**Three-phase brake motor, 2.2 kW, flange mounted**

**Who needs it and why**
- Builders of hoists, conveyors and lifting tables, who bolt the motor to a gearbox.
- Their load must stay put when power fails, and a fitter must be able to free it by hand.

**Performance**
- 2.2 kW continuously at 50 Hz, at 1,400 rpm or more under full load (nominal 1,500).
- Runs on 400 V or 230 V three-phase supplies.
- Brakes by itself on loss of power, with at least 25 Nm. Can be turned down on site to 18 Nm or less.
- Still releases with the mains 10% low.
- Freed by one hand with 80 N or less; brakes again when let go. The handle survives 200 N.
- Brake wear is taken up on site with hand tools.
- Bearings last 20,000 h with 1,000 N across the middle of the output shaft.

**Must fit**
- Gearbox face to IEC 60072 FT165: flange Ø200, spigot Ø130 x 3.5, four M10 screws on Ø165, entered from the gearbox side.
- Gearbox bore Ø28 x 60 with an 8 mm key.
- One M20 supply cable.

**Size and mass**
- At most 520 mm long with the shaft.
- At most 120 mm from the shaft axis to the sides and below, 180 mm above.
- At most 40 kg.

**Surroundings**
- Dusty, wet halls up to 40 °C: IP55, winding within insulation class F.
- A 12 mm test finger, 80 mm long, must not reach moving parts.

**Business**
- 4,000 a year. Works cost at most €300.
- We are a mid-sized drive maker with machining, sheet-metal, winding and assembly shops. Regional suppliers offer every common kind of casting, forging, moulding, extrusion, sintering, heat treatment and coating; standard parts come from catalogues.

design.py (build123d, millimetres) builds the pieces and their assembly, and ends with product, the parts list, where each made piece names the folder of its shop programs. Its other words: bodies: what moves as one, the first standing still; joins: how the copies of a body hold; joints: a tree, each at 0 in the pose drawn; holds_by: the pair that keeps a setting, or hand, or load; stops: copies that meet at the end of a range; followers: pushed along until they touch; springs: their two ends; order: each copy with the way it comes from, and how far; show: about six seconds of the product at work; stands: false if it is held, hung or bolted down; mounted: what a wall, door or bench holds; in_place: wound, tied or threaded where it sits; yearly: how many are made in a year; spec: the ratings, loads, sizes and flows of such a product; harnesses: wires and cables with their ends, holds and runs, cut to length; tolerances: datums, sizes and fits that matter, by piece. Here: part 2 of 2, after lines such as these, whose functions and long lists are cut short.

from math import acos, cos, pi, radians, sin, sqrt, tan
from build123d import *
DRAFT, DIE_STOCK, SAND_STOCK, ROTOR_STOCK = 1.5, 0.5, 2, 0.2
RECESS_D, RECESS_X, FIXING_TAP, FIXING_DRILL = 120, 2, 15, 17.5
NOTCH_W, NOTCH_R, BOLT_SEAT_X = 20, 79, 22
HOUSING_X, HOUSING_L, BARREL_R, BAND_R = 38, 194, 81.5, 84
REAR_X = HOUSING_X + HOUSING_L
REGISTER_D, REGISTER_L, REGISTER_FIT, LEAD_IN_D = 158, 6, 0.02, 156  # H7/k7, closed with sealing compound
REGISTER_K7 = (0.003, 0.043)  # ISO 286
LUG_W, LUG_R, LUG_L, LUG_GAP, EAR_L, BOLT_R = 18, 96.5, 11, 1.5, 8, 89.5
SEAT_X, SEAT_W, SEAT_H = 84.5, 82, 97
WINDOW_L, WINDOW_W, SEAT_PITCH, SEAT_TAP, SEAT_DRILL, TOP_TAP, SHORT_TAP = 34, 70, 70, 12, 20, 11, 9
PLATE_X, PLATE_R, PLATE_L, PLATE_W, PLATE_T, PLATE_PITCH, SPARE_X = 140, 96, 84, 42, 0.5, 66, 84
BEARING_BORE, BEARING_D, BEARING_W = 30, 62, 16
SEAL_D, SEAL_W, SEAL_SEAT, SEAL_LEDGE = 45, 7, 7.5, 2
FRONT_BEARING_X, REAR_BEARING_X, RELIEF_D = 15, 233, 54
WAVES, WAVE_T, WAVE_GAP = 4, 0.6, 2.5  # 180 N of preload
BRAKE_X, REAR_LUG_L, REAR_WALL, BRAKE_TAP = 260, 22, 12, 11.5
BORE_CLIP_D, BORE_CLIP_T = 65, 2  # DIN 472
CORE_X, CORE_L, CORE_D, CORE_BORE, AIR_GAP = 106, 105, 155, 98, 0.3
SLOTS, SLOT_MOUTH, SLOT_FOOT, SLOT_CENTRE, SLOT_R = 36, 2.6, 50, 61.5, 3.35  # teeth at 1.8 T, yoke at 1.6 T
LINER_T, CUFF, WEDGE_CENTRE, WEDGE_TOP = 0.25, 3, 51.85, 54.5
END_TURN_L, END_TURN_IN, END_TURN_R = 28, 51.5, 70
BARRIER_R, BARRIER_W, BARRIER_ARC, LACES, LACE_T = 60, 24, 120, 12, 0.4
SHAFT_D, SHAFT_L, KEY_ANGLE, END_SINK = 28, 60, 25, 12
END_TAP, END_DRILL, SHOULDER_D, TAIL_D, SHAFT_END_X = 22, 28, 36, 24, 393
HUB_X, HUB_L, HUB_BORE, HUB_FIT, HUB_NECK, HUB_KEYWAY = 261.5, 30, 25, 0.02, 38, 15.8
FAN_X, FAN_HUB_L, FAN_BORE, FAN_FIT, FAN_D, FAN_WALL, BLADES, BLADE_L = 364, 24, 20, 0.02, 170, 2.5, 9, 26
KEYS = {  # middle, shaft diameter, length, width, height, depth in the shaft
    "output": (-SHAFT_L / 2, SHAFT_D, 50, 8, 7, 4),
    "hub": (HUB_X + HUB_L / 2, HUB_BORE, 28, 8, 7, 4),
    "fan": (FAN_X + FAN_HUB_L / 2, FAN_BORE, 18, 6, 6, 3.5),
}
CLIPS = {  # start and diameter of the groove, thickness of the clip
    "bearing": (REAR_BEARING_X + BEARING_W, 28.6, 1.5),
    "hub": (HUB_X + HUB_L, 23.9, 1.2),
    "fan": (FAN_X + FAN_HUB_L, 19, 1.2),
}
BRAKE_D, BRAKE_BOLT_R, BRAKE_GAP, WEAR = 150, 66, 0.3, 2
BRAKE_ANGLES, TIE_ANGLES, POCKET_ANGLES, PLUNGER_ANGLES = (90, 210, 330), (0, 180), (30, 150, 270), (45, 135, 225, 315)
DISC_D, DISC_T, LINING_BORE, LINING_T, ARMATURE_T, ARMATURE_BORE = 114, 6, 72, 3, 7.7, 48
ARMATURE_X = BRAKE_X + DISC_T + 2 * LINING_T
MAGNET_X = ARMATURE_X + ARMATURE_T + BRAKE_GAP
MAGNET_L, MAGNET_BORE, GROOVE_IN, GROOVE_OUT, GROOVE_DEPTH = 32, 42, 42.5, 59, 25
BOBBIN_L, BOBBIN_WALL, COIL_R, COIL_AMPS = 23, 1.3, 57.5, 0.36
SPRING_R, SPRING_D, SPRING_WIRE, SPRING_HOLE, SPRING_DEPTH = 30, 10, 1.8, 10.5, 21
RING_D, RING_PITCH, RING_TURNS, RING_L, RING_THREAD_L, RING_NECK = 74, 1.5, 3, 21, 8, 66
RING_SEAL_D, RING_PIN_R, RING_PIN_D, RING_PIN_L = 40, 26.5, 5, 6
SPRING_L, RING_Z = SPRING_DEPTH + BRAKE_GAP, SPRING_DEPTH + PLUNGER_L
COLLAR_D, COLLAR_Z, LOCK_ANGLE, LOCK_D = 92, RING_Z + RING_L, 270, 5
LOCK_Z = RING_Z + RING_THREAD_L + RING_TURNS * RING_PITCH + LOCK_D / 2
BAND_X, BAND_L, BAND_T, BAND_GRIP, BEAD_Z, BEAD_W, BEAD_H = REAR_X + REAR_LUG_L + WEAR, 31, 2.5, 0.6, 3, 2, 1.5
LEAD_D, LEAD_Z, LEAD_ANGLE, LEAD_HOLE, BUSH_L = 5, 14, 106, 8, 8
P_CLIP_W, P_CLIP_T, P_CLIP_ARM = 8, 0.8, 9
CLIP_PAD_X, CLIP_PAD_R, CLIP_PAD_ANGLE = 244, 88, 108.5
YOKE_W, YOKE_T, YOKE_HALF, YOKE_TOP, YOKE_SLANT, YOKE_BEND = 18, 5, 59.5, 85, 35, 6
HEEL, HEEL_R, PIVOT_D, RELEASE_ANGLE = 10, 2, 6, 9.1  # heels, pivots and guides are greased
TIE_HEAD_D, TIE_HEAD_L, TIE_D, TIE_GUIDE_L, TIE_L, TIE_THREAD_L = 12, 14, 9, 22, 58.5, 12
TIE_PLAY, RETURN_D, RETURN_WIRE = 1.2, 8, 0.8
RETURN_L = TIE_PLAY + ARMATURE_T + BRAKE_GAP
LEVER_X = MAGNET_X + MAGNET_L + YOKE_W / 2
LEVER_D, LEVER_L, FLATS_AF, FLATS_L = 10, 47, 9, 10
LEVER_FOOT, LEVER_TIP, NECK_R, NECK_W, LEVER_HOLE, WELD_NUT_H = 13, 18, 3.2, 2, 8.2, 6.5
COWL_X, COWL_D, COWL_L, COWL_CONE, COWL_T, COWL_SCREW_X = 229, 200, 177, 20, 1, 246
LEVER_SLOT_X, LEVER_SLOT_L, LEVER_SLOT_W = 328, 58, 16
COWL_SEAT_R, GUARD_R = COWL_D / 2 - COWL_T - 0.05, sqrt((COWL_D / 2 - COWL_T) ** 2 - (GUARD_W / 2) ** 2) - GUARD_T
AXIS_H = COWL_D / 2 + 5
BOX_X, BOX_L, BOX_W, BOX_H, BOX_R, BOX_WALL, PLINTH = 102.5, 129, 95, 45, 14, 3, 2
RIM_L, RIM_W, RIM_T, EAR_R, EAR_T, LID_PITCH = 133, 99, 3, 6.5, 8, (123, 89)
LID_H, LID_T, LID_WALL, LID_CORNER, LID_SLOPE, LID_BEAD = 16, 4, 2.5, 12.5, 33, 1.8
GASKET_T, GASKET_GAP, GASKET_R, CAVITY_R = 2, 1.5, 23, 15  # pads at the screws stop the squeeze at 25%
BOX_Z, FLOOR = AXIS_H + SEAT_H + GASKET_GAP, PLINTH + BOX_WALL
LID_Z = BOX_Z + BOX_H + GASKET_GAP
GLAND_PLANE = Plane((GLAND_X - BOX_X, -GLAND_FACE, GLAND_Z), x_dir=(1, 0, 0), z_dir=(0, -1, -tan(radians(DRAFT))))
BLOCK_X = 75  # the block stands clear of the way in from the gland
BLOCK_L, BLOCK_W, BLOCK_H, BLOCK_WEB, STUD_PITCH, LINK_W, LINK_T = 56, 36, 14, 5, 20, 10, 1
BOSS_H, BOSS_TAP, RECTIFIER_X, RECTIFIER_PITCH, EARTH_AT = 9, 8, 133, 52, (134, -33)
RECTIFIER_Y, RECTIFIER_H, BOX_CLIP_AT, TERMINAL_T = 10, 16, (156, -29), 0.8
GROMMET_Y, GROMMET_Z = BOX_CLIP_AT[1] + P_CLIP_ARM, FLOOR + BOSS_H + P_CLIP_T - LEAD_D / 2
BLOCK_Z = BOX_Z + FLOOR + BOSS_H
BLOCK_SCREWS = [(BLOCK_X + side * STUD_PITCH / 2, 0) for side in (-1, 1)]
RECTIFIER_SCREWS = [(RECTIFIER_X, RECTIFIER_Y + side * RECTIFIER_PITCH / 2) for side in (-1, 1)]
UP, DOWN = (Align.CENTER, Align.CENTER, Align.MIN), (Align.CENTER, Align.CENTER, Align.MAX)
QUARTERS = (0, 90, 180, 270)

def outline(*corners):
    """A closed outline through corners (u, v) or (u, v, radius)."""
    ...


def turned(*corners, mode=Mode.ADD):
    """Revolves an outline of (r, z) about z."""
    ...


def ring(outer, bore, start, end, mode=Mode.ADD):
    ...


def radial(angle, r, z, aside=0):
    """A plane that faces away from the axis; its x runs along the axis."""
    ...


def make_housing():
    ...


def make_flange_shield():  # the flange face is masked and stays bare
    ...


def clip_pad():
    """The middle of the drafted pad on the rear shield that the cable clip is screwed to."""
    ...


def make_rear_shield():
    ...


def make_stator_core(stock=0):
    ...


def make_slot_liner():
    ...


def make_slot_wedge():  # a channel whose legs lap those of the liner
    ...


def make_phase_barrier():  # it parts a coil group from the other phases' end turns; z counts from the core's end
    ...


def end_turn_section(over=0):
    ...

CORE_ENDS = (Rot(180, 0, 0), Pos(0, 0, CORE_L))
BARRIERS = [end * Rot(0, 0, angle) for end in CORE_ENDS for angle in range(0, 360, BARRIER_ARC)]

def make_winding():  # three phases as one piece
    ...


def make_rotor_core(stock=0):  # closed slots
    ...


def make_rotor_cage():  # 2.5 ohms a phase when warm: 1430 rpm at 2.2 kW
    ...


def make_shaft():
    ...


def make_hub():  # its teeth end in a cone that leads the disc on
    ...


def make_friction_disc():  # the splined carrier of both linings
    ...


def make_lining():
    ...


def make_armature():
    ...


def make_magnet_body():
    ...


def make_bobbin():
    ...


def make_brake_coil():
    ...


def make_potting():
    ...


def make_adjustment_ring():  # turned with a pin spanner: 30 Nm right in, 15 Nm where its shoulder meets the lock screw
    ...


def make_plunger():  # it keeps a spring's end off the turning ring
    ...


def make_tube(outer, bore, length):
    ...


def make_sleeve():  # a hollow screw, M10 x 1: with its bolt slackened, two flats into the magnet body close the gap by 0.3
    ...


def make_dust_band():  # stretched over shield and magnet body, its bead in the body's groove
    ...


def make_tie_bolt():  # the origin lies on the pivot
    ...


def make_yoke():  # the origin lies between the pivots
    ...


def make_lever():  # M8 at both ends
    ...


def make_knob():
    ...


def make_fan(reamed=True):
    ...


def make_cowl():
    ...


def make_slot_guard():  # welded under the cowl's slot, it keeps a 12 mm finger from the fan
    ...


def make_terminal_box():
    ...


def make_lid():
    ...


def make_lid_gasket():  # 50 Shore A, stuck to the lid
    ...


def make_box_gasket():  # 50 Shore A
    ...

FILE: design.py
def make_terminal_block():
    with BuildPart() as part:
        with BuildSketch():
            RectangleRounded(BLOCK_L, BLOCK_W, 4)
        extrude(amount=BLOCK_H, taper=1)
        with BuildSketch():
            with GridLocations(STUD_PITCH, STUD_PITCH, 3, 2):
                RegularPolygon(4.25, 6, major_radius=False)
        extrude(amount=BLOCK_H - BLOCK_WEB, taper=1, mode=Mode.SUBTRACT)
        with GridLocations(STUD_PITCH, STUD_PITCH, 3, 2):
            Cone(2.5, 2.8, BLOCK_H, align=UP, mode=Mode.SUBTRACT)
        with GridLocations(STUD_PITCH, 0, 2, 1):
            Cone(2.2, 2.5, BLOCK_H, align=UP, mode=Mode.SUBTRACT)
            with Locations((0, 0, BLOCK_WEB + 1)):
                Cone(4.5, 4.7, BLOCK_H - BLOCK_WEB - 1, align=UP, mode=Mode.SUBTRACT)
    return part.part


def make_link():
    with BuildPart() as part:
        with BuildSketch():
            RectangleRounded(STUD_PITCH + LINK_W, LINK_W, 4)
            with GridLocations(STUD_PITCH, 0, 2, 1):
                Circle(2.65, mode=Mode.SUBTRACT)
        extrude(amount=LINK_T)
    return part.part


def make_nameplate():
    with BuildPart() as part:
        with BuildSketch():
            RectangleRounded(PLATE_L, PLATE_W, 3)
            with GridLocations(PLATE_PITCH, 0, 2, 1):
                Circle(1.7, mode=Mode.SUBTRACT)
        extrude(amount=PLATE_T)
    return part.part


# Bought parts


def hexagon(flats, start, end):
    with BuildSketch(Plane.XY.offset(start)) as sketch:
        RegularPolygon(flats / 2, 6, major_radius=False)
    extrude(sketch.sketch, end - start)


def make_screw(d, length, head_d, head_h):
    with BuildPart() as part:
        turned((0, -length), (d / 2, -length), (d / 2, 0), (head_d / 2, 0), (head_d / 2, head_h, 1), (0, head_h))
    return part.part


def make_hex_bolt(length):  # ISO 4017 M5
    with BuildPart() as part:
        hexagon(8, 0, 3.5)
        Cylinder(2.5, length, align=DOWN)
    return part.part


def make_nut(d, flats, height):
    with BuildPart() as part:
        hexagon(flats, 0, height)
        Hole(d / 2)
    return part.part


def make_flange_nut():  # DIN 6923 M5; its locking teeth are left out
    with BuildPart() as part:
        add(make_nut(5, 8, 5))
        ring(11.8, 5, 0, 1)
    return part.part


def make_key(name):
    length, width, height = KEYS[name][2:5]
    with BuildPart() as part:
        with BuildSketch():
            SlotOverall(length, width)
        extrude(amount=height)
        chamfer(part.edges().filter_by(Plane.XY), 0.3)
    return part.part


def make_circlip(outer, bore, thick):
    with BuildPart() as part:
        ring(outer, bore, 0, thick)
        with Locations((0, -outer / 2)):
            Box(4, outer - bore + 2, 2 * thick, mode=Mode.SUBTRACT)
    return part.part


def make_shaft_clip(name):
    _, groove, thick = CLIPS[name]
    return make_circlip(groove + 4 * thick, groove, thick)


def make_wave_washer():  # 4 high when free; drawn 0.3 higher than its gap
    rise = (WAVE_GAP + 0.3 - WAVE_T) / 2
    with BuildPart() as part:
        for angle in range(0, 360, 9):
            with BuildSketch(Plane.XZ.rotated((0, 0, angle))):
                with Locations((28.5, WAVE_T / 2 + rise * (1 - cos(radians(WAVES * angle))))):
                    Rectangle(4, WAVE_T)
        loft(ruled=True)
    return part.part


def make_shaft_seal(shaft, seat):
    outer, lip = seat / 2 + 0.1, shaft / 2 - 0.2
    with BuildPart() as part:
        turned((lip, 1), (lip + 2, 0), (lip + 3, 0), (lip + 3.5, 1.5), (outer - 2.5, 1.5), (outer - 2, 0), (outer, 0), (outer, SEAL_W),
               (outer - 2, SEAL_W), (outer - 2, 3), (lip + 2, 3), (lip + 2, 6), (lip, 5))
    return part.part


def make_gland():
    with BuildPart() as part:
        turned((7, -9), (10, -9), (10, 0), (12.5, 0), (12.5, 8), (13.4, 8), (13.4, 30, 5), (7, 30), (7, 28), (6, 28), (6, 29.5), (0, 29.5), (0, 20), (7, 20))
        hexagon(27, 0, 5)
        hexagon(27, 8, 21)
    return part.part


def make_grommet():  # its bore is 4 when free, and seals on the cable's sheath
    half, bore, seat = BOX_WALL / 2, LEAD_D / 2, LEAD_HOLE / 2 + 0.2
    with BuildPart() as part:
        turned((bore, -half - 2), (3.8, -half - 2), (4.8, -half), (seat, -half), (seat, half), (6, half), (6, half + 2, 1), (bore, half + 2))
    return part.part


def make_lead_bush():
    with BuildPart() as part:
        ring(LEAD_HOLE + 0.4, LEAD_D, -BUSH_L, 0)
        ring(LEAD_HOLE + 3, LEAD_D, 0, 1)
    return part.part


def make_cable_clip():  # the origin lies under its screw; the cable runs along x
    r = LEAD_D / 2 + P_CLIP_T
    with BuildPart() as part:
        with BuildSketch(Plane.YZ):
            add(outline((-4.5, 0), (P_CLIP_ARM, 0), (P_CLIP_ARM, 2 * P_CLIP_T), (-4.5, 2 * P_CLIP_T)))
            with Locations((P_CLIP_ARM, r)):
                Circle(r)
                Circle(LEAD_D / 2, mode=Mode.SUBTRACT)
        extrude(amount=P_CLIP_W / 2, both=True)
        Hole(2.15)
    return part.part


def make_lacing():  # a loop round the end turns behind every third tooth, and the tape from loop to loop
    with BuildPart() as loop:
        revolve(end_turn_section(LACE_T) - end_turn_section(), Axis.Z, 2.5)
    with BuildPart() as part:
        with PolarLocations(0, LACES, 180 / LACES - 1.25):
            add(loop.part)
        ring(2 * BARRIER_R + 9, 2 * BARRIER_R + 3, END_TURN_L, END_TURN_L + LACE_T)
    return part.part


def make_rectifier():
    with BuildPart() as part:
        Box(12, RECTIFIER_PITCH + 10, 4, align=UP)
        Box(16, RECTIFIER_PITCH - 12, RECTIFIER_H, align=UP)
        with GridLocations(0, RECTIFIER_PITCH, 1, 2):
            Hole(2.25)
    return part.part


def on_axis(x, turn=0):
    """Lays a piece's z along the motor's axis at station x, its y upward."""
    return Plane((x, 0, AXIS_H), x_dir=(0, 1, 0), z_dir=(1, 0, 0)).location * Rot(0, 0, turn)


def around(x, r, angles):
    return [on_axis(x, a) * Pos(r, 0) for a in angles]


def outward(x, r, angle):
    return on_axis(x) * radial(angle, r, 0).location


def key_place(name):
    x, d, *_, depth = KEYS[name]
    return outward(x, d / 2 - depth, 90 + KEY_ANGLE)


FLIP = Rot(180, 0, 0)
SPRINGS = [*((SPRING_R, a, "plungers") for a in PLUNGER_ANGLES), *((BRAKE_BOLT_R, a, "frame") for a in POCKET_ANGLES)]  # radius, angle, what backs it
SLOT_ANGLES = range(0, 360, 360 // SLOTS)
STUDS = {name: (BLOCK_X + (k % 3 - 1) * STUD_PITCH, (k // 3 - 0.5) * STUD_PITCH) for k, name in enumerate(("U1", "V1", "W1", "W2", "U2", "V2"))}
LINK_Z = BLOCK_Z + BLOCK_H + 2.5
RING_SEAT = {name: LINK_Z + (1 if "1" in name else 3) * LINK_T for name in STUDS}
BRAKE_FEED = ("V1", "V2")  # one phase winding: 230 V in star and in delta
WASHERS = [("U1", 0), ("V1", 0), ("W1", 0), ("V2", 0), ("W2", 1), ("V2", 2)]  # stud and layer; they pack the links level
GROMMET_X = BOX_X + BOX_L / 2 - BOX_WALL / 2 - (BOX_H - GROMMET_Z) * tan(radians(DRAFT))
CLIP_PLACES = (on_axis(REAR_X) * clip_pad(), Pos(*BOX_CLIP_AT, BLOCK_Z + 2 * P_CLIP_T) * Rot(0, 180, 0))  # on the rear shield, and hanging in the box
CLIP_SCREWS = (CLIP_PLACES[0] * Pos(0, 0, 2 * P_CLIP_T), Pos(CLIP_PLACES[1].position))
NUT_SEAT, LOCK_T, GASKET_DROP = LUG_L + 0.3, 0.5, (GASKET_T + GASKET_GAP) / 2

if __name__ == "__main__":
    liner, wedge, barrier, lacing = make_slot_liner(), make_slot_wedge(), make_phase_barrier(), make_lacing()
    sleeve, plunger, lining, tie_bolt, link = make_sleeve(), make_plunger(), make_lining(), make_tie_bolt(), make_link()
    seal, spring = make_shaft_seal(BEARING_BORE, SEAL_D), make_tube(SPRING_D, SPRING_D - 2 * SPRING_WIRE, SPRING_L)
    m6_nut, flange_nut, thin_nut = make_nut(6, 10, 5.2), make_flange_nut(), make_nut(5, 8, 2.5)
    washer, lock_washer = make_tube(10, 5.3, 1), make_tube(10, 5.3, LOCK_T)
    assembly = Compound(children=[
        on_axis(HOUSING_X) * make_housing(),  # Housing-1
        on_axis(0) * make_flange_shield(),  # Flange shield-1
        on_axis(REAR_X) * make_rear_shield(),  # Rear shield-1
        *[p * FLIP * make_screw(6, 35, 10, 6) for p in around(BOLT_SEAT_X, BOLT_R, (0, 180, 270))],  # Front bolt
        around(BOLT_SEAT_X, BOLT_R, [90])[0] * FLIP * make_screw(6, 25, 10, 6),  # Top bolt-1
        *[p * make_screw(6, 40, 10, 6) for p in around(REAR_X + REAR_LUG_L, BOLT_R, QUARTERS)],  # Rear bolt
        *[p * m6_nut for p in around(HOUSING_X + NUT_SEAT, BOLT_R, (0, 180, 270))],  # Lug nut
        *[p * FLIP * m6_nut for p in around(REAR_X - NUT_SEAT, BOLT_R, QUARTERS)],  # Lug nut
        on_axis(CORE_X) * make_stator_core(),  # Stator core-1
        *[on_axis(CORE_X - CUFF, a) * liner for a in SLOT_ANGLES],  # Slot liner
        *[on_axis(CORE_X - CUFF, a) * wedge for a in SLOT_ANGLES],  # Slot wedge
        on_axis(CORE_X) * make_winding(),  # Winding-1
        *[on_axis(CORE_X) * p * barrier for p in BARRIERS],  # Phase barrier
        *[on_axis(CORE_X) * end * lacing for end in CORE_ENDS],  # Lacing
        on_axis(0, KEY_ANGLE) * make_shaft(),  # Shaft-1
        on_axis(CORE_X) * make_rotor_core(),  # Rotor core-1
        on_axis(CORE_X) * make_rotor_cage(),  # Rotor cage-1
        key_place("output") * make_key("output"),  # Output key-1
        key_place("hub") * make_key("hub"),  # Hub key-1
        key_place("fan") * make_key("fan"),  # Fan key-1
        *[on_axis(x) * make_tube(40.2, BEARING_BORE, BEARING_W) for x in (FRONT_BEARING_X, REAR_BEARING_X)],  # Bearing inner ring
        *[on_axis(x) * make_tube(BEARING_D, 40.3, BEARING_W) for x in (FRONT_BEARING_X, REAR_BEARING_X)],  # Bearing outer ring
        on_axis(FRONT_BEARING_X - WAVE_GAP) * make_wave_washer(),  # Wave washer-1
        on_axis(REAR_BEARING_X - BORE_CLIP_T) * make_circlip(BORE_CLIP_D, RELIEF_D, BORE_CLIP_T),  # Bore circlip-1
        on_axis(CLIPS["bearing"][0]) * make_shaft_clip("bearing"),  # Bearing circlip-1
        on_axis(CLIPS["hub"][0]) * make_shaft_clip("hub"),  # Hub circlip-1
        on_axis(CLIPS["fan"][0]) * make_shaft_clip("fan"),  # Fan circlip-1
        on_axis(RECESS_X + SEAL_SEAT - SEAL_W) * seal,  # Shaft seal-1
        on_axis(BRAKE_X - SEAL_SEAT + SEAL_W) * FLIP * seal,  # Shaft seal-2
        on_axis(HUB_X, 90 + KEY_ANGLE) * make_hub(),  # Hub-1
        on_axis(BRAKE_X + LINING_T, 90 + KEY_ANGLE) * make_friction_disc(),  # Friction disc-1
        on_axis(BRAKE_X + LINING_T) * FLIP * lining,  # Lining-1
        on_axis(ARMATURE_X - LINING_T) * lining,  # Lining-2
        on_axis(ARMATURE_X) * make_armature(),  # Armature-1
        on_axis(MAGNET_X) * make_magnet_body(),  # Magnet body-1
        on_axis(MAGNET_X) * make_bobbin(),  # Bobbin-1
        on_axis(MAGNET_X) * make_brake_coil(),  # Brake coil-1
        on_axis(MAGNET_X) * make_potting(),  # Potting-1
        on_axis(MAGNET_X + RING_Z) * make_adjustment_ring(),  # Adjustment ring-1
        on_axis(MAGNET_X + COLLAR_Z - SEAL_SEAT + SEAL_W) * FLIP * make_shaft_seal(TAIL_D, RING_SEAL_D),  # Brake seal-1
        outward(MAGNET_X + LOCK_Z, RING_NECK / 2 + 12, LOCK_ANGLE) * Cylinder(LOCK_D / 2, 12, align=DOWN),  # Lock screw-1
        *[p * plunger for p in around(MAGNET_X + SPRING_DEPTH, SPRING_R, PLUNGER_ANGLES)],  # Plunger
        *[on_axis(MAGNET_X - BRAKE_GAP, a) * Pos(r, 0) * spring for r, a, _ in SPRINGS],  # Pressure spring
        outward(MAGNET_X + LEAD_Z, BRAKE_D / 2, LEAD_ANGLE) * make_lead_bush(),  # Lead bush-1
        *[p * make_cable_clip() for p in CLIP_PLACES],  # Cable clip
        *[p * make_screw(4, 8, 8, 3.1) for p in CLIP_SCREWS],  # Clip screw
        *[p * sleeve for p in around(BRAKE_X, BRAKE_BOLT_R, BRAKE_ANGLES)],  # Sleeve
        *[p * make_screw(6, 60, 10, 6) for p in around(MAGNET_X + MAGNET_L, BRAKE_BOLT_R, BRAKE_ANGLES)],  # Brake bolt
        on_axis(BAND_X) * make_dust_band(),  # Dust band-1
        on_axis(LEVER_X) * make_yoke(),  # Yoke-1
        outward(LEVER_X, YOKE_TOP - YOKE_T - WELD_NUT_H, 90) * Rot(0, 0, 30) * make_nut(8, 14, WELD_NUT_H),  # Weld nut-1
        *[p * tie_bolt for p in around(LEVER_X, BRAKE_BOLT_R, TIE_ANGLES)],  # Tie bolt
        *[outward(LEVER_X, BRAKE_BOLT_R + TIE_HEAD_D / 2 - 18, a) * Cylinder(PIVOT_D / 2, 18, align=UP) for a in TIE_ANGLES],  # Pivot pin
        *[p * make_tube(RETURN_D, RETURN_D - 2 * RETURN_WIRE, RETURN_L) for p in around(ARMATURE_X - TIE_PLAY, BRAKE_BOLT_R, TIE_ANGLES)],  # Return spring
        *[p * FLIP * make_tube(15, 5.3, 1.2) for p in around(ARMATURE_X - TIE_PLAY, BRAKE_BOLT_R, TIE_ANGLES)],  # Tie washer
        *[p * FLIP * make_nut(5, 8, 6.2) for p in around(ARMATURE_X - TIE_PLAY - 1.2, BRAKE_BOLT_R, TIE_ANGLES)],  # Tie nut
        outward(LEVER_X, YOKE_TOP, 90) * Rot(0, 0, 45) * make_lever(),  # Lever-1
        outward(LEVER_X, YOKE_TOP + LEVER_L, 90) * make_knob(),  # Knob-1
        on_axis(FAN_X, 90 + KEY_ANGLE) * make_fan(),  # Fan-1
        on_axis(COWL_X) * make_cowl(),  # Cowl-1
        outward(LEVER_SLOT_X, GUARD_R, 90) * make_slot_guard(),  # Slot guard-1
        *[outward(COWL_SCREW_X, COWL_D / 2, a) * washer for a in QUARTERS],  # Cowl washer
        *[outward(COWL_SCREW_X, COWL_D / 2 + 1, a) * lock_washer for a in QUARTERS],  # Cowl lock washer
        *[outward(COWL_SCREW_X, COWL_D / 2 + 1 + LOCK_T, a) * make_hex_bolt(8) for a in QUARTERS],  # Cowl screw
        outward(PLATE_X, PLATE_R, 180) * make_nameplate(),  # Nameplate-1
        *[outward(PLATE_X + s * PLATE_PITCH / 2, PLATE_R + PLATE_T, 180) * make_screw(3, 8, 5.6, 2.4) for s in (-1, 1)],  # Nameplate screw
        Pos(SEAT_X, 0, BOX_Z - GASKET_DROP) * make_box_gasket(),  # Box gasket-1
        Pos(BOX_X, 0, BOX_Z) * make_terminal_box(),  # Terminal box-1
        *[Pos(SEAT_X, 0, BOX_Z + FLOOR) * p * make_screw(4, 16, 8, 3.1) for p in GridLocations(SEAT_PITCH, SEAT_PITCH, 2, 2)],  # Box screw
        Pos(BLOCK_X, 0, BLOCK_Z) * make_terminal_block(),  # Terminal block-1
        *[Pos(x, y, BLOCK_Z + BLOCK_WEB + 1) * make_screw(4, 12, 8, 3.1) for x, y in BLOCK_SCREWS],  # Block screw
        *[Pos(x, y, BLOCK_Z + BLOCK_H - BLOCK_WEB) * FLIP * make_hex_bolt(20) for x, y in STUDS.values()],  # Stud
        *[Pos(x, y, BLOCK_Z + BLOCK_H) * thin_nut for x, y in STUDS.values()],  # Stud nut
        *[Pos(*STUDS[name], LINK_Z + layer * LINK_T) * washer for name, layer in WASHERS],  # Terminal washer
        *[Pos(BLOCK_X + s * STUD_PITCH / 2, STUD_PITCH / 2, LINK_Z + layer * LINK_T) * link for layer, s in enumerate((-1, 1, -1))],  # Link
        *[Pos(*STUDS[name], RING_SEAT[name] + TERMINAL_T * (2 if name in BRAKE_FEED else 1)) * flange_nut for name in STUDS],  # Terminal nut
        Pos(RECTIFIER_X, RECTIFIER_Y, BLOCK_Z) * make_rectifier(),  # Rectifier-1
        *[Pos(x, y, BLOCK_Z + 4) * make_screw(4, 10, 8, 3.1) for x, y in RECTIFIER_SCREWS],  # Rectifier screw
        Pos(*EARTH_AT, BLOCK_Z) * make_tube(9, 4.3, 0.8),  # Earth washer-1
        Pos(*EARTH_AT, BLOCK_Z + 0.8) * make_tube(9, 4.3, LOCK_T),  # Earth lock washer-1
        Pos(*EARTH_AT, BLOCK_Z + 0.8 + LOCK_T) * make_screw(4, 8, 8, 3.1),  # Earth screw-1
        Pos(BOX_X, 0, BOX_Z) * GLAND_PLANE.location * Rot(0, 0, 30) * make_gland(),  # Cable gland-1
        Pos(GROMMET_X, GROMMET_Y, BOX_Z + GROMMET_Z) * Rot(0, 90, 0) * make_grommet(),  # Grommet-1
        Pos(BOX_X, 0, LID_Z - GASKET_DROP) * make_lid_gasket(),  # Lid gasket-1
        Pos(BOX_X, 0, LID_Z) * make_lid(),  # Lid-1
        *[Pos(BOX_X, 0, LID_Z + LID_T) * p * make_screw(4, 12, 8, 3.1) for p in GridLocations(*LID_PITCH, 2, 2)],  # Lid screw
    ])


def copies(name, count):
    return [f"{name}-{k + 1}" for k in range(count)]


def point(x, r=0, angle=0):
    return [x, r * cos(radians(angle)), AXIS_H + r * sin(radians(angle))]


def away(angle):
    return [0, cos(radians(angle)), sin(radians(angle))]


def put(what, way=None, travel=30):
    return {"put": [what] if isinstance(what, str) else what, **({"from": way, "travel": travel} if way else {})}


def on_stud(name, out, layer=0):
    return {"on": f"Stud-{list(STUDS).index(name) + 1}", "by": "ring M5", "at": [*STUDS[name], RING_SEAT[name] + layer * TERMINAL_T], "out": out, "row": ABOVE}


def on_rectifier(y):
    return {"on": "Rectifier-1", "by": "ferrule", "at": [RECTIFIER_X, RECTIFIER_Y + y, BLOCK_Z + RECTIFIER_H], "out": ABOVE, "row": [0, 1, 0], "pitch": 6}


def feed_lead(name, out, y, length):
    return {"name": f"Brake feed {name}", "after": "Link-3", "ends": {"stud": on_stud(name, out, 1), "ac": on_rectifier(y)},
            "runs": [["stud", length, "ac"]], "wires": [[name, "stud.1", "ac.1", "0.5 mm2 yellow", COIL_AMPS]]}


def brake_lead():  # its end is cast into the potting when the brake is built, and it is laid later
    shield, box = (list((p * Pos(0, P_CLIP_ARM, LEAD_D / 2 + P_CLIP_T)).position) for p in CLIP_PLACES)
    cores = [("DC+", 1, "red"), ("DC-", 2, "black")]
    return {"name": "Brake lead", "after": "Cable clip-2",
            "ends": {"coil": {"on": "Brake coil-1", "by": "lead", "at": point(MAGNET_X + LEAD_Z, COIL_R, LEAD_ANGLE), "out": away(LEAD_ANGLE), "row": BACK, "pitch": 2},
                     "strip": {"by": "strip", "at": [box[0] - P_CLIP_W / 2 - 2, *box[1:]], "along": FRONT}, "dc": on_rectifier(-11)},
            "holds": {"bush": {"by": "Lead bush-1", "at": point(MAGNET_X + LEAD_Z, (BRAKE_D - BUSH_L) / 2, LEAD_ANGLE), "along": away(LEAD_ANGLE)},
                      "shield": {"by": "Cable clip-1", "at": shield, "along": FRONT}, "box": {"by": "Cable clip-2", "at": box, "along": FRONT}},
            "runs": [["coil", 13.5, "bush", 65, "shield", 93, [GROMMET_X, *box[1:]], "box", 6, "strip", 52, "dc"]],
            "cables": [{"kind": "2x0.5 black silicone cable", "d": LEAD_D, "from": "coil", "to": "strip",
                        "cores": [[net, str(pin), str(pin), colour, COIL_AMPS] for net, pin, colour in cores]}],
            "wires": [[net, f"strip.{pin}", f"dc.{pin}", f"0.5 mm2 {colour} silicone", COIL_AMPS] for net, pin, colour in cores]}


def stator_lead(name):  # brazed to the winding before it is varnished, then drawn up into the box
    x, y = STUDS[name]
    side = 1 if y > 0 else -1
    start = [CORE_X - END_TURN_L + 9 + (x - BLOCK_X) / 5, side * 29, AXIS_H + sqrt(END_TURN_R**2 - 29**2)]
    return {"name": f"Lead {name}", "after": "Link-3",
            "ends": {"coil": {"on": "Winding-1", "by": "lead", "at": start, "out": ABOVE}, "stud": on_stud(name, [(BLOCK_X - x) / 60, side, 0])},
            "runs": [["coil", 85, "stud"]], "wires": [[name, "coil.1", "stud.1", f"0.75 mm2 {PHASE_COLOURS[name[0]]} silicone", 4.9]]}


FRONT, BACK, ABOVE, BELOW = [-1, 0, 0], [1, 0, 0], [0, 0, 1], [0, 0, -1]
BLUE, PHASE_COLOURS = "#1660bd paint", {"U": "brown", "V": "black", "W": "grey"}
MADE = {
    "Housing": ("aluminium A380", BLUE), "Flange shield": ("cast iron", BLUE), "Rear shield": ("cast iron", BLUE), "Cowl": ("steel DC01", BLUE),
    "Terminal box": ("aluminium A380", BLUE), "Lid": ("aluminium A380", BLUE), "Nameplate": ("aluminium 5052-H32", "aluminium"),
    "Stator core": ("electrical steel M400-50A", "steel"), "Winding": ("copper winding", "copper"),
    **dict.fromkeys(("Slot liner", "Slot wedge", "Phase barrier"), ("aramid paper", "white plastic")),  # class F laminate with a polyester core
    "Rotor core": ("electrical steel M400-50A", "steel"), "Shaft": ("steel C45", "steel"), "Fan": ("PP", "black plastic"),
    "Rotor cage": ("aluminium A356", "aluminium"),  # bars and rings are sized for its 39% IACS; rotor aluminium 99.7 isn't cast here
    "Lining": ("bakelite", "dark grey plastic"),  # an asbestos-free phenolic friction compound, friction 0.35
    "Friction disc": ("mild steel S235", "blackened steel"), "Plunger": ("free-cutting steel 11SMnPb30", "blackened steel"),
    "Hub": ("steel C45", "blackened steel"), "Armature": ("mild steel S235", "zinc steel"), "Magnet body": ("ductile iron", "zinc steel"),
    "Bobbin": ("PA6-GF30 V0", "black plastic"), "Brake coil": ("copper winding", "copper"), "Potting": ("cast epoxy", "black plastic"),
    "Adjustment ring": ("free-cutting steel 11SMnPb30", "zinc steel"), "Sleeve": ("free-cutting steel 11SMnPb30", "zinc steel"),
    "Pressure spring": ("spring steel", "blackened steel"), "Return spring": ("spring steel", "blackened steel"), "Dust band": ("rubber NBR", "black rubber"),
    "Yoke": ("mild steel S235", "zinc steel"), "Knob": ("bakelite", "black plastic"), "Slot guard": ("steel DC01", "black paint"),
    "Tie bolt": ("alloy steel 42CrMo4", "zinc steel"), "Lever": ("alloy steel 42CrMo4", "zinc steel"),  # quenched and tempered: half their yield under 200 N at the knob
    "Box gasket": ("rubber NBR", "black rubber"), "Lid gasket": ("rubber NBR", "black rubber"),
    "Terminal block": ("bakelite", "black plastic"), "Link": ("brass C260", "brass"),
}
BOUGHT = {
    "Front bolt": "ISO4762 M6x35", "Top bolt": "ISO4762 M6x25", "Rear bolt": "ISO4762 M6x40", "Lug nut": "ISO4032 M6", "Brake bolt": "ISO4762 M6x60",  # set with thread-locking compound
    "Bearing inner ring": "BEARING 6206", "Bearing outer ring": "BEARING 6206",  # 2RS, C3; balls, cage and seals left out
    "Tie nut": "ISO7040 M5", "Cowl lock washer": "DIN137 M5", "Earth lock washer": "DIN137 M4",
    "Cowl washer": "ISO7089 M5", "Cowl screw": "ISO4017 M5x8", "Nameplate screw": "ISO7045 M3x8", "Box screw": "ISO7045 M4x16", "Block screw": "ISO7045 M4x12",
    "Stud": "ISO4017 M5x20", "Stud nut": "ISO4035 M5", "Terminal washer": "ISO7089 M5",  # solid brass, not plated steel
    "Rectifier screw": "ISO7045 M4x10", "Earth washer": "ISO7089 M4", "Earth screw": "ISO7045 M4x8", "Lid screw": "ISO7045 M4x12",
    "Lock screw": "ISO4026 M5x12", "Clip screw": "ISO7045 M4x8",
}
FINISHES = {**dict.fromkeys(("Front bolt", "Top bolt", "Rear bolt", "Lug nut"), BLUE), **dict.fromkeys(("Stud", "Stud nut", "Terminal washer"), "brass"),
            **dict.fromkeys(("Bearing inner ring", "Bearing outer ring"), "steel")}
CIRCLIP = {"material": "spring steel", "finish": "blackened steel", "flexible": True}
RUBBER = {"material": "rubber NBR", "finish": "black rubber"}

product = {
    "name": "Three-phase brake motor",
    "yearly": 4000,
    "pieces": {
        **{name: {"folder": name.lower().replace(" ", "_"), "material": material, "finish": finish} for name, (material, finish) in MADE.items()},
        **{name: {"bought": standard, "finish": FINISHES.get(name, "zinc steel")} for name, standard in BOUGHT.items()},
        **{f"{name.title()} key": {"bought": f"parallel key DIN 6885 A {w}x{h}x{length}", "material": "steel C45", "finish": "steel"} for name, (_, _, length, w, h, _) in KEYS.items()},
        "Pivot pin": {"bought": "hardened dowel pin ISO 8734 6x18", "material": "bearing steel 100Cr6", "finish": "steel"},
        "Lacing": {"bought": "polyester lacing tape 3x0.4", "material": "fabric", "finish": "white fabric"},
        "Tie washer": {"bought": "large washer ISO 7093 5.3x15x1.2", "material": "mild steel S235", "finish": "zinc steel"},
        "Weld nut": {"bought": "weld nut DIN 929 M8", "material": "mild steel S235", "finish": "steel",  # welded bare, then zinc plated with the yoke
                     "threads": [{"male": False, "d": 8, "pitch": 1.25, "from": [0, 0, 0], "to": [0, 0, WELD_NUT_H]}]},
        "Terminal nut": {"bought": "serrated flange nut DIN 6923 M5", "material": "brass C360", "finish": "brass",
                         "threads": [{"male": False, "d": 5, "pitch": 0.8, "from": [0, 0, 0], "to": [0, 0, 5]}]},
        "Bore circlip": {"bought": "circlip DIN 472 62x2", **CIRCLIP},
        "Bearing circlip": {"bought": "circlip DIN 471 30x1.5", **CIRCLIP},
        "Hub circlip": {"bought": "circlip DIN 471 25x1.2", **CIRCLIP},
        "Fan circlip": {"bought": "circlip DIN 471 20x1.2", **CIRCLIP},
        "Wave washer": {"bought": "wave spring washer 53x61x0.6", **CIRCLIP},
        "Shaft seal": {"bought": "lip seal DIN 3760 AS 30x45x7 NBR", **RUBBER},
        "Brake seal": {"bought": "lip seal DIN 3760 AS 24x40x7 NBR", **RUBBER},
        "Grommet": {"bought": "rubber sealing grommet 8x3, bore 4", **RUBBER},
        "Lead bush": {"bought": "flanged rubber cable bush 8x8, bore 5", **RUBBER},
        "Cable clip": {"bought": "P-clip for 5 mm cable", "material": "PA6", "finish": "black plastic"},
        "Cable gland": {"bought": "cable gland M20x1.5 IP68 with sealing ring and blanking plug", "material": "PA6", "finish": "black plastic", "grams": 14,
                        "threads": [{"male": True, "d": 20, "pitch": 1.5, "from": [0, 0, 0], "to": [0, 0, -9]}]},
        "Rectifier": {"bought": "half-wave brake rectifier 230 V AC / 102 V DC 1 A with varistor", "material": "PA6", "finish": "black plastic", "grams": 30},
    },
    "bodies": {
        "frame": ["Housing-1"],
        "rotor": ["Shaft-1", "Rotor core-1", "Rotor cage-1", "Output key-1", "Hub key-1", "Fan key-1", *copies("Bearing inner ring", 2),
                  "Bearing circlip-1", "Hub circlip-1", "Fan circlip-1", "Hub-1", "Friction disc-1", *copies("Lining", 2), "Fan-1"],  # the disc also floats along its hub
        "armature": ["Armature-1"],
        "ties": [*copies("Tie bolt", 2), *copies("Pivot pin", 2), *copies("Tie washer", 2), *copies("Tie nut", 2)],
        "lever": ["Yoke-1", "Weld nut-1", "Lever-1", "Knob-1"],
        "ring": ["Adjustment ring-1", "Brake seal-1"],
        "plungers": copies("Plunger", len(PLUNGER_ANGLES)),
    },
    "joins": [
        ["Stator core-1", "Housing-1", "press"], ["Rotor core-1", "Shaft-1", "press"],  # both are shrunk on hot
        ["Rotor cage-1", "Rotor core-1", "overmould"],  # cast into it
        *[[liner, other, "glue"] for liner in copies("Slot liner", SLOTS) for other in ("Stator core-1", "Winding-1")],  # here and in the next line, impregnating varnish
        *[[part, "Winding-1", "glue"] for part in (*copies("Slot wedge", SLOTS), *copies("Phase barrier", len(BARRIERS)), *copies("Lacing", 2))],
        *[[lining, "Friction disc-1", "glue"] for lining in copies("Lining", 2)],
        *[[part, "Shaft-1", "press"] for part in ("Output key-1", "Hub key-1", "Fan key-1", "Hub-1", "Fan-1", *copies("Bearing inner ring", 2))],
        *[[f"{name.title()} circlip-1", "Shaft-1", "snap"] for name in CLIPS], ["Bore circlip-1", "Rear shield-1", "snap"],
        ["Shaft seal-1", "Flange shield-1", "press"], ["Shaft seal-2", "Rear shield-1", "press"], ["Brake seal-1", "Adjustment ring-1", "press"],
        ["Lead bush-1", "Magnet body-1", "press"], ["Lid gasket-1", "Lid-1", "glue"],
        ["Brake coil-1", "Bobbin-1", "glue"], *[["Potting-1", other, "glue"] for other in ("Magnet body-1", "Bobbin-1", "Brake coil-1")],  # wound on, then potted
        ["Pivot pin-1", "Tie bolt-1", "press"], ["Pivot pin-2", "Tie bolt-2", "press"], ["Weld nut-1", "Yoke-1", "weld"],  # projection weld
        ["Dust band-1", "Magnet body-1", "snap"], ["Grommet-1", "Terminal box-1", "snap"], ["Slot guard-1", "Cowl-1", "weld"],
    ],
    "joints": [
        {"name": "run", "type": "hinge", "on": "frame", "moves": "rotor", "at": point(CORE_X), "axis": BACK},
        {"name": "lift", "type": "slide", "on": "frame", "moves": "armature", "at": point(ARMATURE_X), "axis": BACK, "range": [0, BRAKE_GAP]},
        {"name": "draw", "type": "slide", "on": "frame", "moves": "ties", "at": point(LEVER_X), "axis": BACK, "range": [0, TIE_PLAY + BRAKE_GAP]},
        {"name": "release", "type": "hinge", "on": "ties", "moves": "lever", "at": point(LEVER_X), "axis": [0, 1, 0], "range": [0, RELEASE_ANGLE]},
        {"name": "adjust", "type": "screw", "on": "frame", "moves": "ring", "at": point(MAGNET_X + RING_Z), "axis": BACK, "pitch": RING_PITCH,
         "range": [0, 360 * RING_TURNS], "holds_by": ["Lock screw-1", "Adjustment ring-1"]},
        {"name": "ease", "type": "slide", "on": "frame", "moves": "plungers", "at": point(MAGNET_X + RING_Z), "axis": BACK, "range": [0, RING_TURNS * RING_PITCH]},
    ],
    "followers": [{"joint": "draw", "between": ["Yoke-1", "Magnet body-1"], "toward": -1},
                  {"joint": "ease", "between": ["Plunger-1", "Adjustment ring-1"], "toward": 1},
                  {"joint": "lift", "between": ["Armature-1", "Tie washer-1", "Lining-2"], "toward": -1}],  # under current the coil lifts it, with the lever at rest
    "stops": [{"joint": "lift", "at": BRAKE_GAP, "between": ["Armature-1", "Magnet body-1"]},
              {"joint": "lift", "at": 0, "between": ["Armature-1", "Lining-2"]},
              {"joint": "adjust", "at": 0, "between": ["Adjustment ring-1", "Magnet body-1"]},
              {"joint": "adjust", "at": 360 * RING_TURNS, "between": ["Adjustment ring-1", "Lock screw-1"]}],
    "springs": [
        *[{"copy": f"Pressure spring-{k + 1}", "from": ["armature", point(MAGNET_X - BRAKE_GAP, r, a)], "to": [backing, point(MAGNET_X + SPRING_DEPTH, r, a)]}
          for k, (r, a, backing) in enumerate(SPRINGS)],
        *[{"copy": f"Return spring-{k + 1}", "from": ["ties", point(ARMATURE_X - TIE_PLAY, BRAKE_BOLT_R, a)], "to": ["frame", point(MAGNET_X, BRAKE_BOLT_R, a)]}
          for k, a in enumerate(TIE_ANGLES)],
    ],
    "harnesses": [*map(stator_lead, STUDS), feed_lead("V1", [0.8, 0.6, 0], 2, 60), feed_lead("V2", [0.6, 0.8, 0], 14, 40), brake_lead()],
    "order": [
        {"group": "stator", "steps": [
            put("Stator core-1"), put(copies("Slot liner", SLOTS), BACK, 115), put(copies("Slot wedge", SLOTS), BACK, 115),  # wedges and coils are drawn in together
            {"put": ["Winding-1"], "in_place": "wound"}, *[put(f"Phase barrier-{k + 1}", BACK if p.position.Z else FRONT) for k, p in enumerate(BARRIERS)],
            {"put": copies("Lacing", 2), "in_place": "tied"}]},
        {"group": "rear end", "steps": [
            put("Rear shield-1"), put(["Bearing inner ring-2", "Bearing outer ring-2"], FRONT), put("Bore circlip-1", FRONT)]},
        {"group": "rotor", "steps": [
            put("Rotor core-1"), put("Rotor cage-1", FRONT, 130), put("Shaft-1", FRONT, 300),  # the cage is cast in its slots, not slid in
            put(["Bearing inner ring-1", "Bearing outer ring-1"], FRONT, 95), put("@rear end", BACK, 170), put("Bearing circlip-1", BACK, 145), put("Shaft seal-2", BACK, 145)]},
        {"group": "front end", "steps": [put("Flange shield-1"), put("Wave washer-1", BACK, 35)]},  # grease holds the washer in its seat
        {"group": "disc", "steps": [put("Friction disc-1"), put("Lining-1", FRONT), put("Lining-2", BACK)]},
        {"group": "lid", "steps": [put("Lid-1"), put("Lid gasket-1", BELOW)]},
        {"group": "coil", "steps": [put("Bobbin-1"), {"put": ["Brake coil-1"], "in_place": "wound"}]},
        {"group": "release", "steps": [
            put("Yoke-1"), put("Weld nut-1", BELOW), put(copies("Tie bolt", 2), FRONT), put("Pivot pin-1", away(0)), put("Pivot pin-2", away(180))]},
        {"group": "brake", "steps": [
            put("Magnet body-1"), put("@coil", FRONT), put("Lead bush-1", away(LEAD_ANGLE)), {"put": ["Potting-1"], "in_place": "poured"},
            put("Adjustment ring-1", BACK), put("Brake seal-1", BACK), put("Lock screw-1", away(LOCK_ANGLE), 45), put(copies("Plunger", len(PLUNGER_ANGLES)), FRONT),
            put(copies("Pressure spring", len(SPRINGS)), FRONT), put("@release", BACK, 60), put("Armature-1", FRONT), put(copies("Return spring", 2), FRONT),
            put(copies("Tie washer", 2), FRONT), put(copies("Tie nut", 2), FRONT), put(copies("Sleeve", 3), FRONT, 35)]},
        {"group": "block", "steps": [put("Terminal block-1"), put(copies("Stud", 6), BELOW), put(copies("Stud nut", 6), ABOVE)]},
        {"group": "cowl", "steps": [put("Cowl-1"), put("Slot guard-1", FRONT, 150)]},
        put("Housing-1"), put("@stator", BACK, 160), put("@rotor", BACK, 300),  # the housing is heated to 200 C for its core; when cold, its ends are turned true to the core's bore
        *[put(f"Lug nut-{k + 1}", away(a)) for k, a in enumerate((0, 180, 270, *QUARTERS))], put(copies("Rear bolt", 4), BACK, 50),
        put("@front end", FRONT, 110), put([*copies("Front bolt", 3), "Top bolt-1"], FRONT, 60), put("Shaft seal-1", FRONT, 75),
        put("Hub key-1", away(90 + KEY_ANGLE)), put("Hub-1", BACK, 135), put("Hub circlip-1", BACK, 115), put("@disc", BACK, 135),
        put("@brake", BACK, 135), put(copies("Brake bolt", 3), BACK, 70), put("Dust band-1", BACK, 140),
        put("Fan key-1", away(90 + KEY_ANGLE)), put("Fan-1", BACK, 35), put("Fan circlip-1", BACK),
        put("Box gasket-1", ABOVE), put("Terminal box-1", ABOVE), put(copies("Box screw", 4), ABOVE, 60), put("Grommet-1", BACK, 10),
        put("@block", ABOVE, 40), put(copies("Block screw", 2), ABOVE, 45), put("Rectifier-1", ABOVE, 40), put(copies("Rectifier screw", 2), ABOVE, 45),

        put(copies("Terminal washer", 4), ABOVE), put("Link-1", ABOVE), put("Terminal washer-5", ABOVE), put("Link-2", ABOVE),
        put("Terminal washer-6", ABOVE), put("Link-3", ABOVE), put(copies("Terminal nut", 6), ABOVE),
        put("Earth washer-1", ABOVE, 40), put("Earth lock washer-1", ABOVE, 40), put("Earth screw-1", ABOVE, 45), put("Cable gland-1", away(180)),
        put("Cable clip-1", away(CLIP_PAD_ANGLE)), put("Cable clip-2", ABOVE, 40), put("Clip screw-1", list(Plane(CLIP_SCREWS[0]).z_dir)), put("Clip screw-2", ABOVE, 45),
        put("@lid", ABOVE), put(copies("Lid screw", 4), ABOVE),
        put("@cowl", BACK, 175), *[put(f"{name}-{k + 1}", away(a)) for k, a in enumerate(QUARTERS) for name in ("Cowl washer", "Cowl lock washer", "Cowl screw")],
        put("Lever-1", ABOVE, 40), put("Knob-1", ABOVE),
        put("Nameplate-1", away(180)), put(copies("Nameplate screw", 2), away(180)), put("Output key-1", away(90 + KEY_ANGLE)),
    ],
    "show": [{"move": {"release": RELEASE_ANGLE}, "seconds": 1}, {"move": {"run": 1440}, "seconds": 4, "steady": True}, {"move": {"release": 0}, "seconds": 1}],
    "stands": False,
    "mounted": ["Flange shield-1"],
    "tolerances": {  # the registers centre the rotor in its air gap
        "Housing": {"features": [{"at": [REGISTER_D / 2, 0, z], "size": "H7"} for z in (REGISTER_L / 2, HOUSING_L - REGISTER_L / 2)]},
        **{name: {"features": [{"at": [(REGISTER_D + REGISTER_FIT) / 2, 0, z], "size": [limit - REGISTER_FIT for limit in REGISTER_K7]}]}
           for name, z in (("Flange shield", HOUSING_X + REGISTER_L / 2), ("Rear shield", -REGISTER_L / 2))},
    },
    "spec": {
        "volts": 400, "watts": 2200, "ip": 55,  # watts at the shaft; fuses and overload relay are in the user's starter
        "mates": [["Shaft-1", "keyed shaft 28", point(0), FRONT], ["Flange shield-1", "PCD 165"]],
        "loads": [{"joint": "run", "newton_metres": 30}, {"on": "Shaft-1", "newtons": 1000, "way": BELOW, "at": point(-SHAFT_L / 2)}, {"joint": "release", "newtons": 200}],
        "work": [{"drive": "release", "by": "hand", "out": "lift", "travel": BRAKE_GAP}],
    },
}
product["pieces"]["Adjustment ring"]["threads"] = [{"male": True, "d": RING_D, "pitch": RING_PITCH, "from": [0, 0, 0], "to": [0, 0, RING_L]}]
product["pieces"]["Magnet body"]["threads"] = [{"male": False, "d": RING_D, "pitch": RING_PITCH, "from": [0, 0, RING_Z], "to": [0, 0, MAGNET_L]}]
product["pieces"]["Knob"]["threads"] = [{"male": False, "d": 8, "pitch": 1.25, "from": [0, 0, 0], "to": [0, 0, LEVER_TIP + 2]}]
product["pieces"]["Lever"]["threads"] = [{"male": True, "d": 8, "pitch": 1.25, "from": [0, 0, a], "to": [0, 0, b]} for a, b in ((-LEVER_FOOT, 0), (LEVER_L, LEVER_L + LEVER_TIP))]
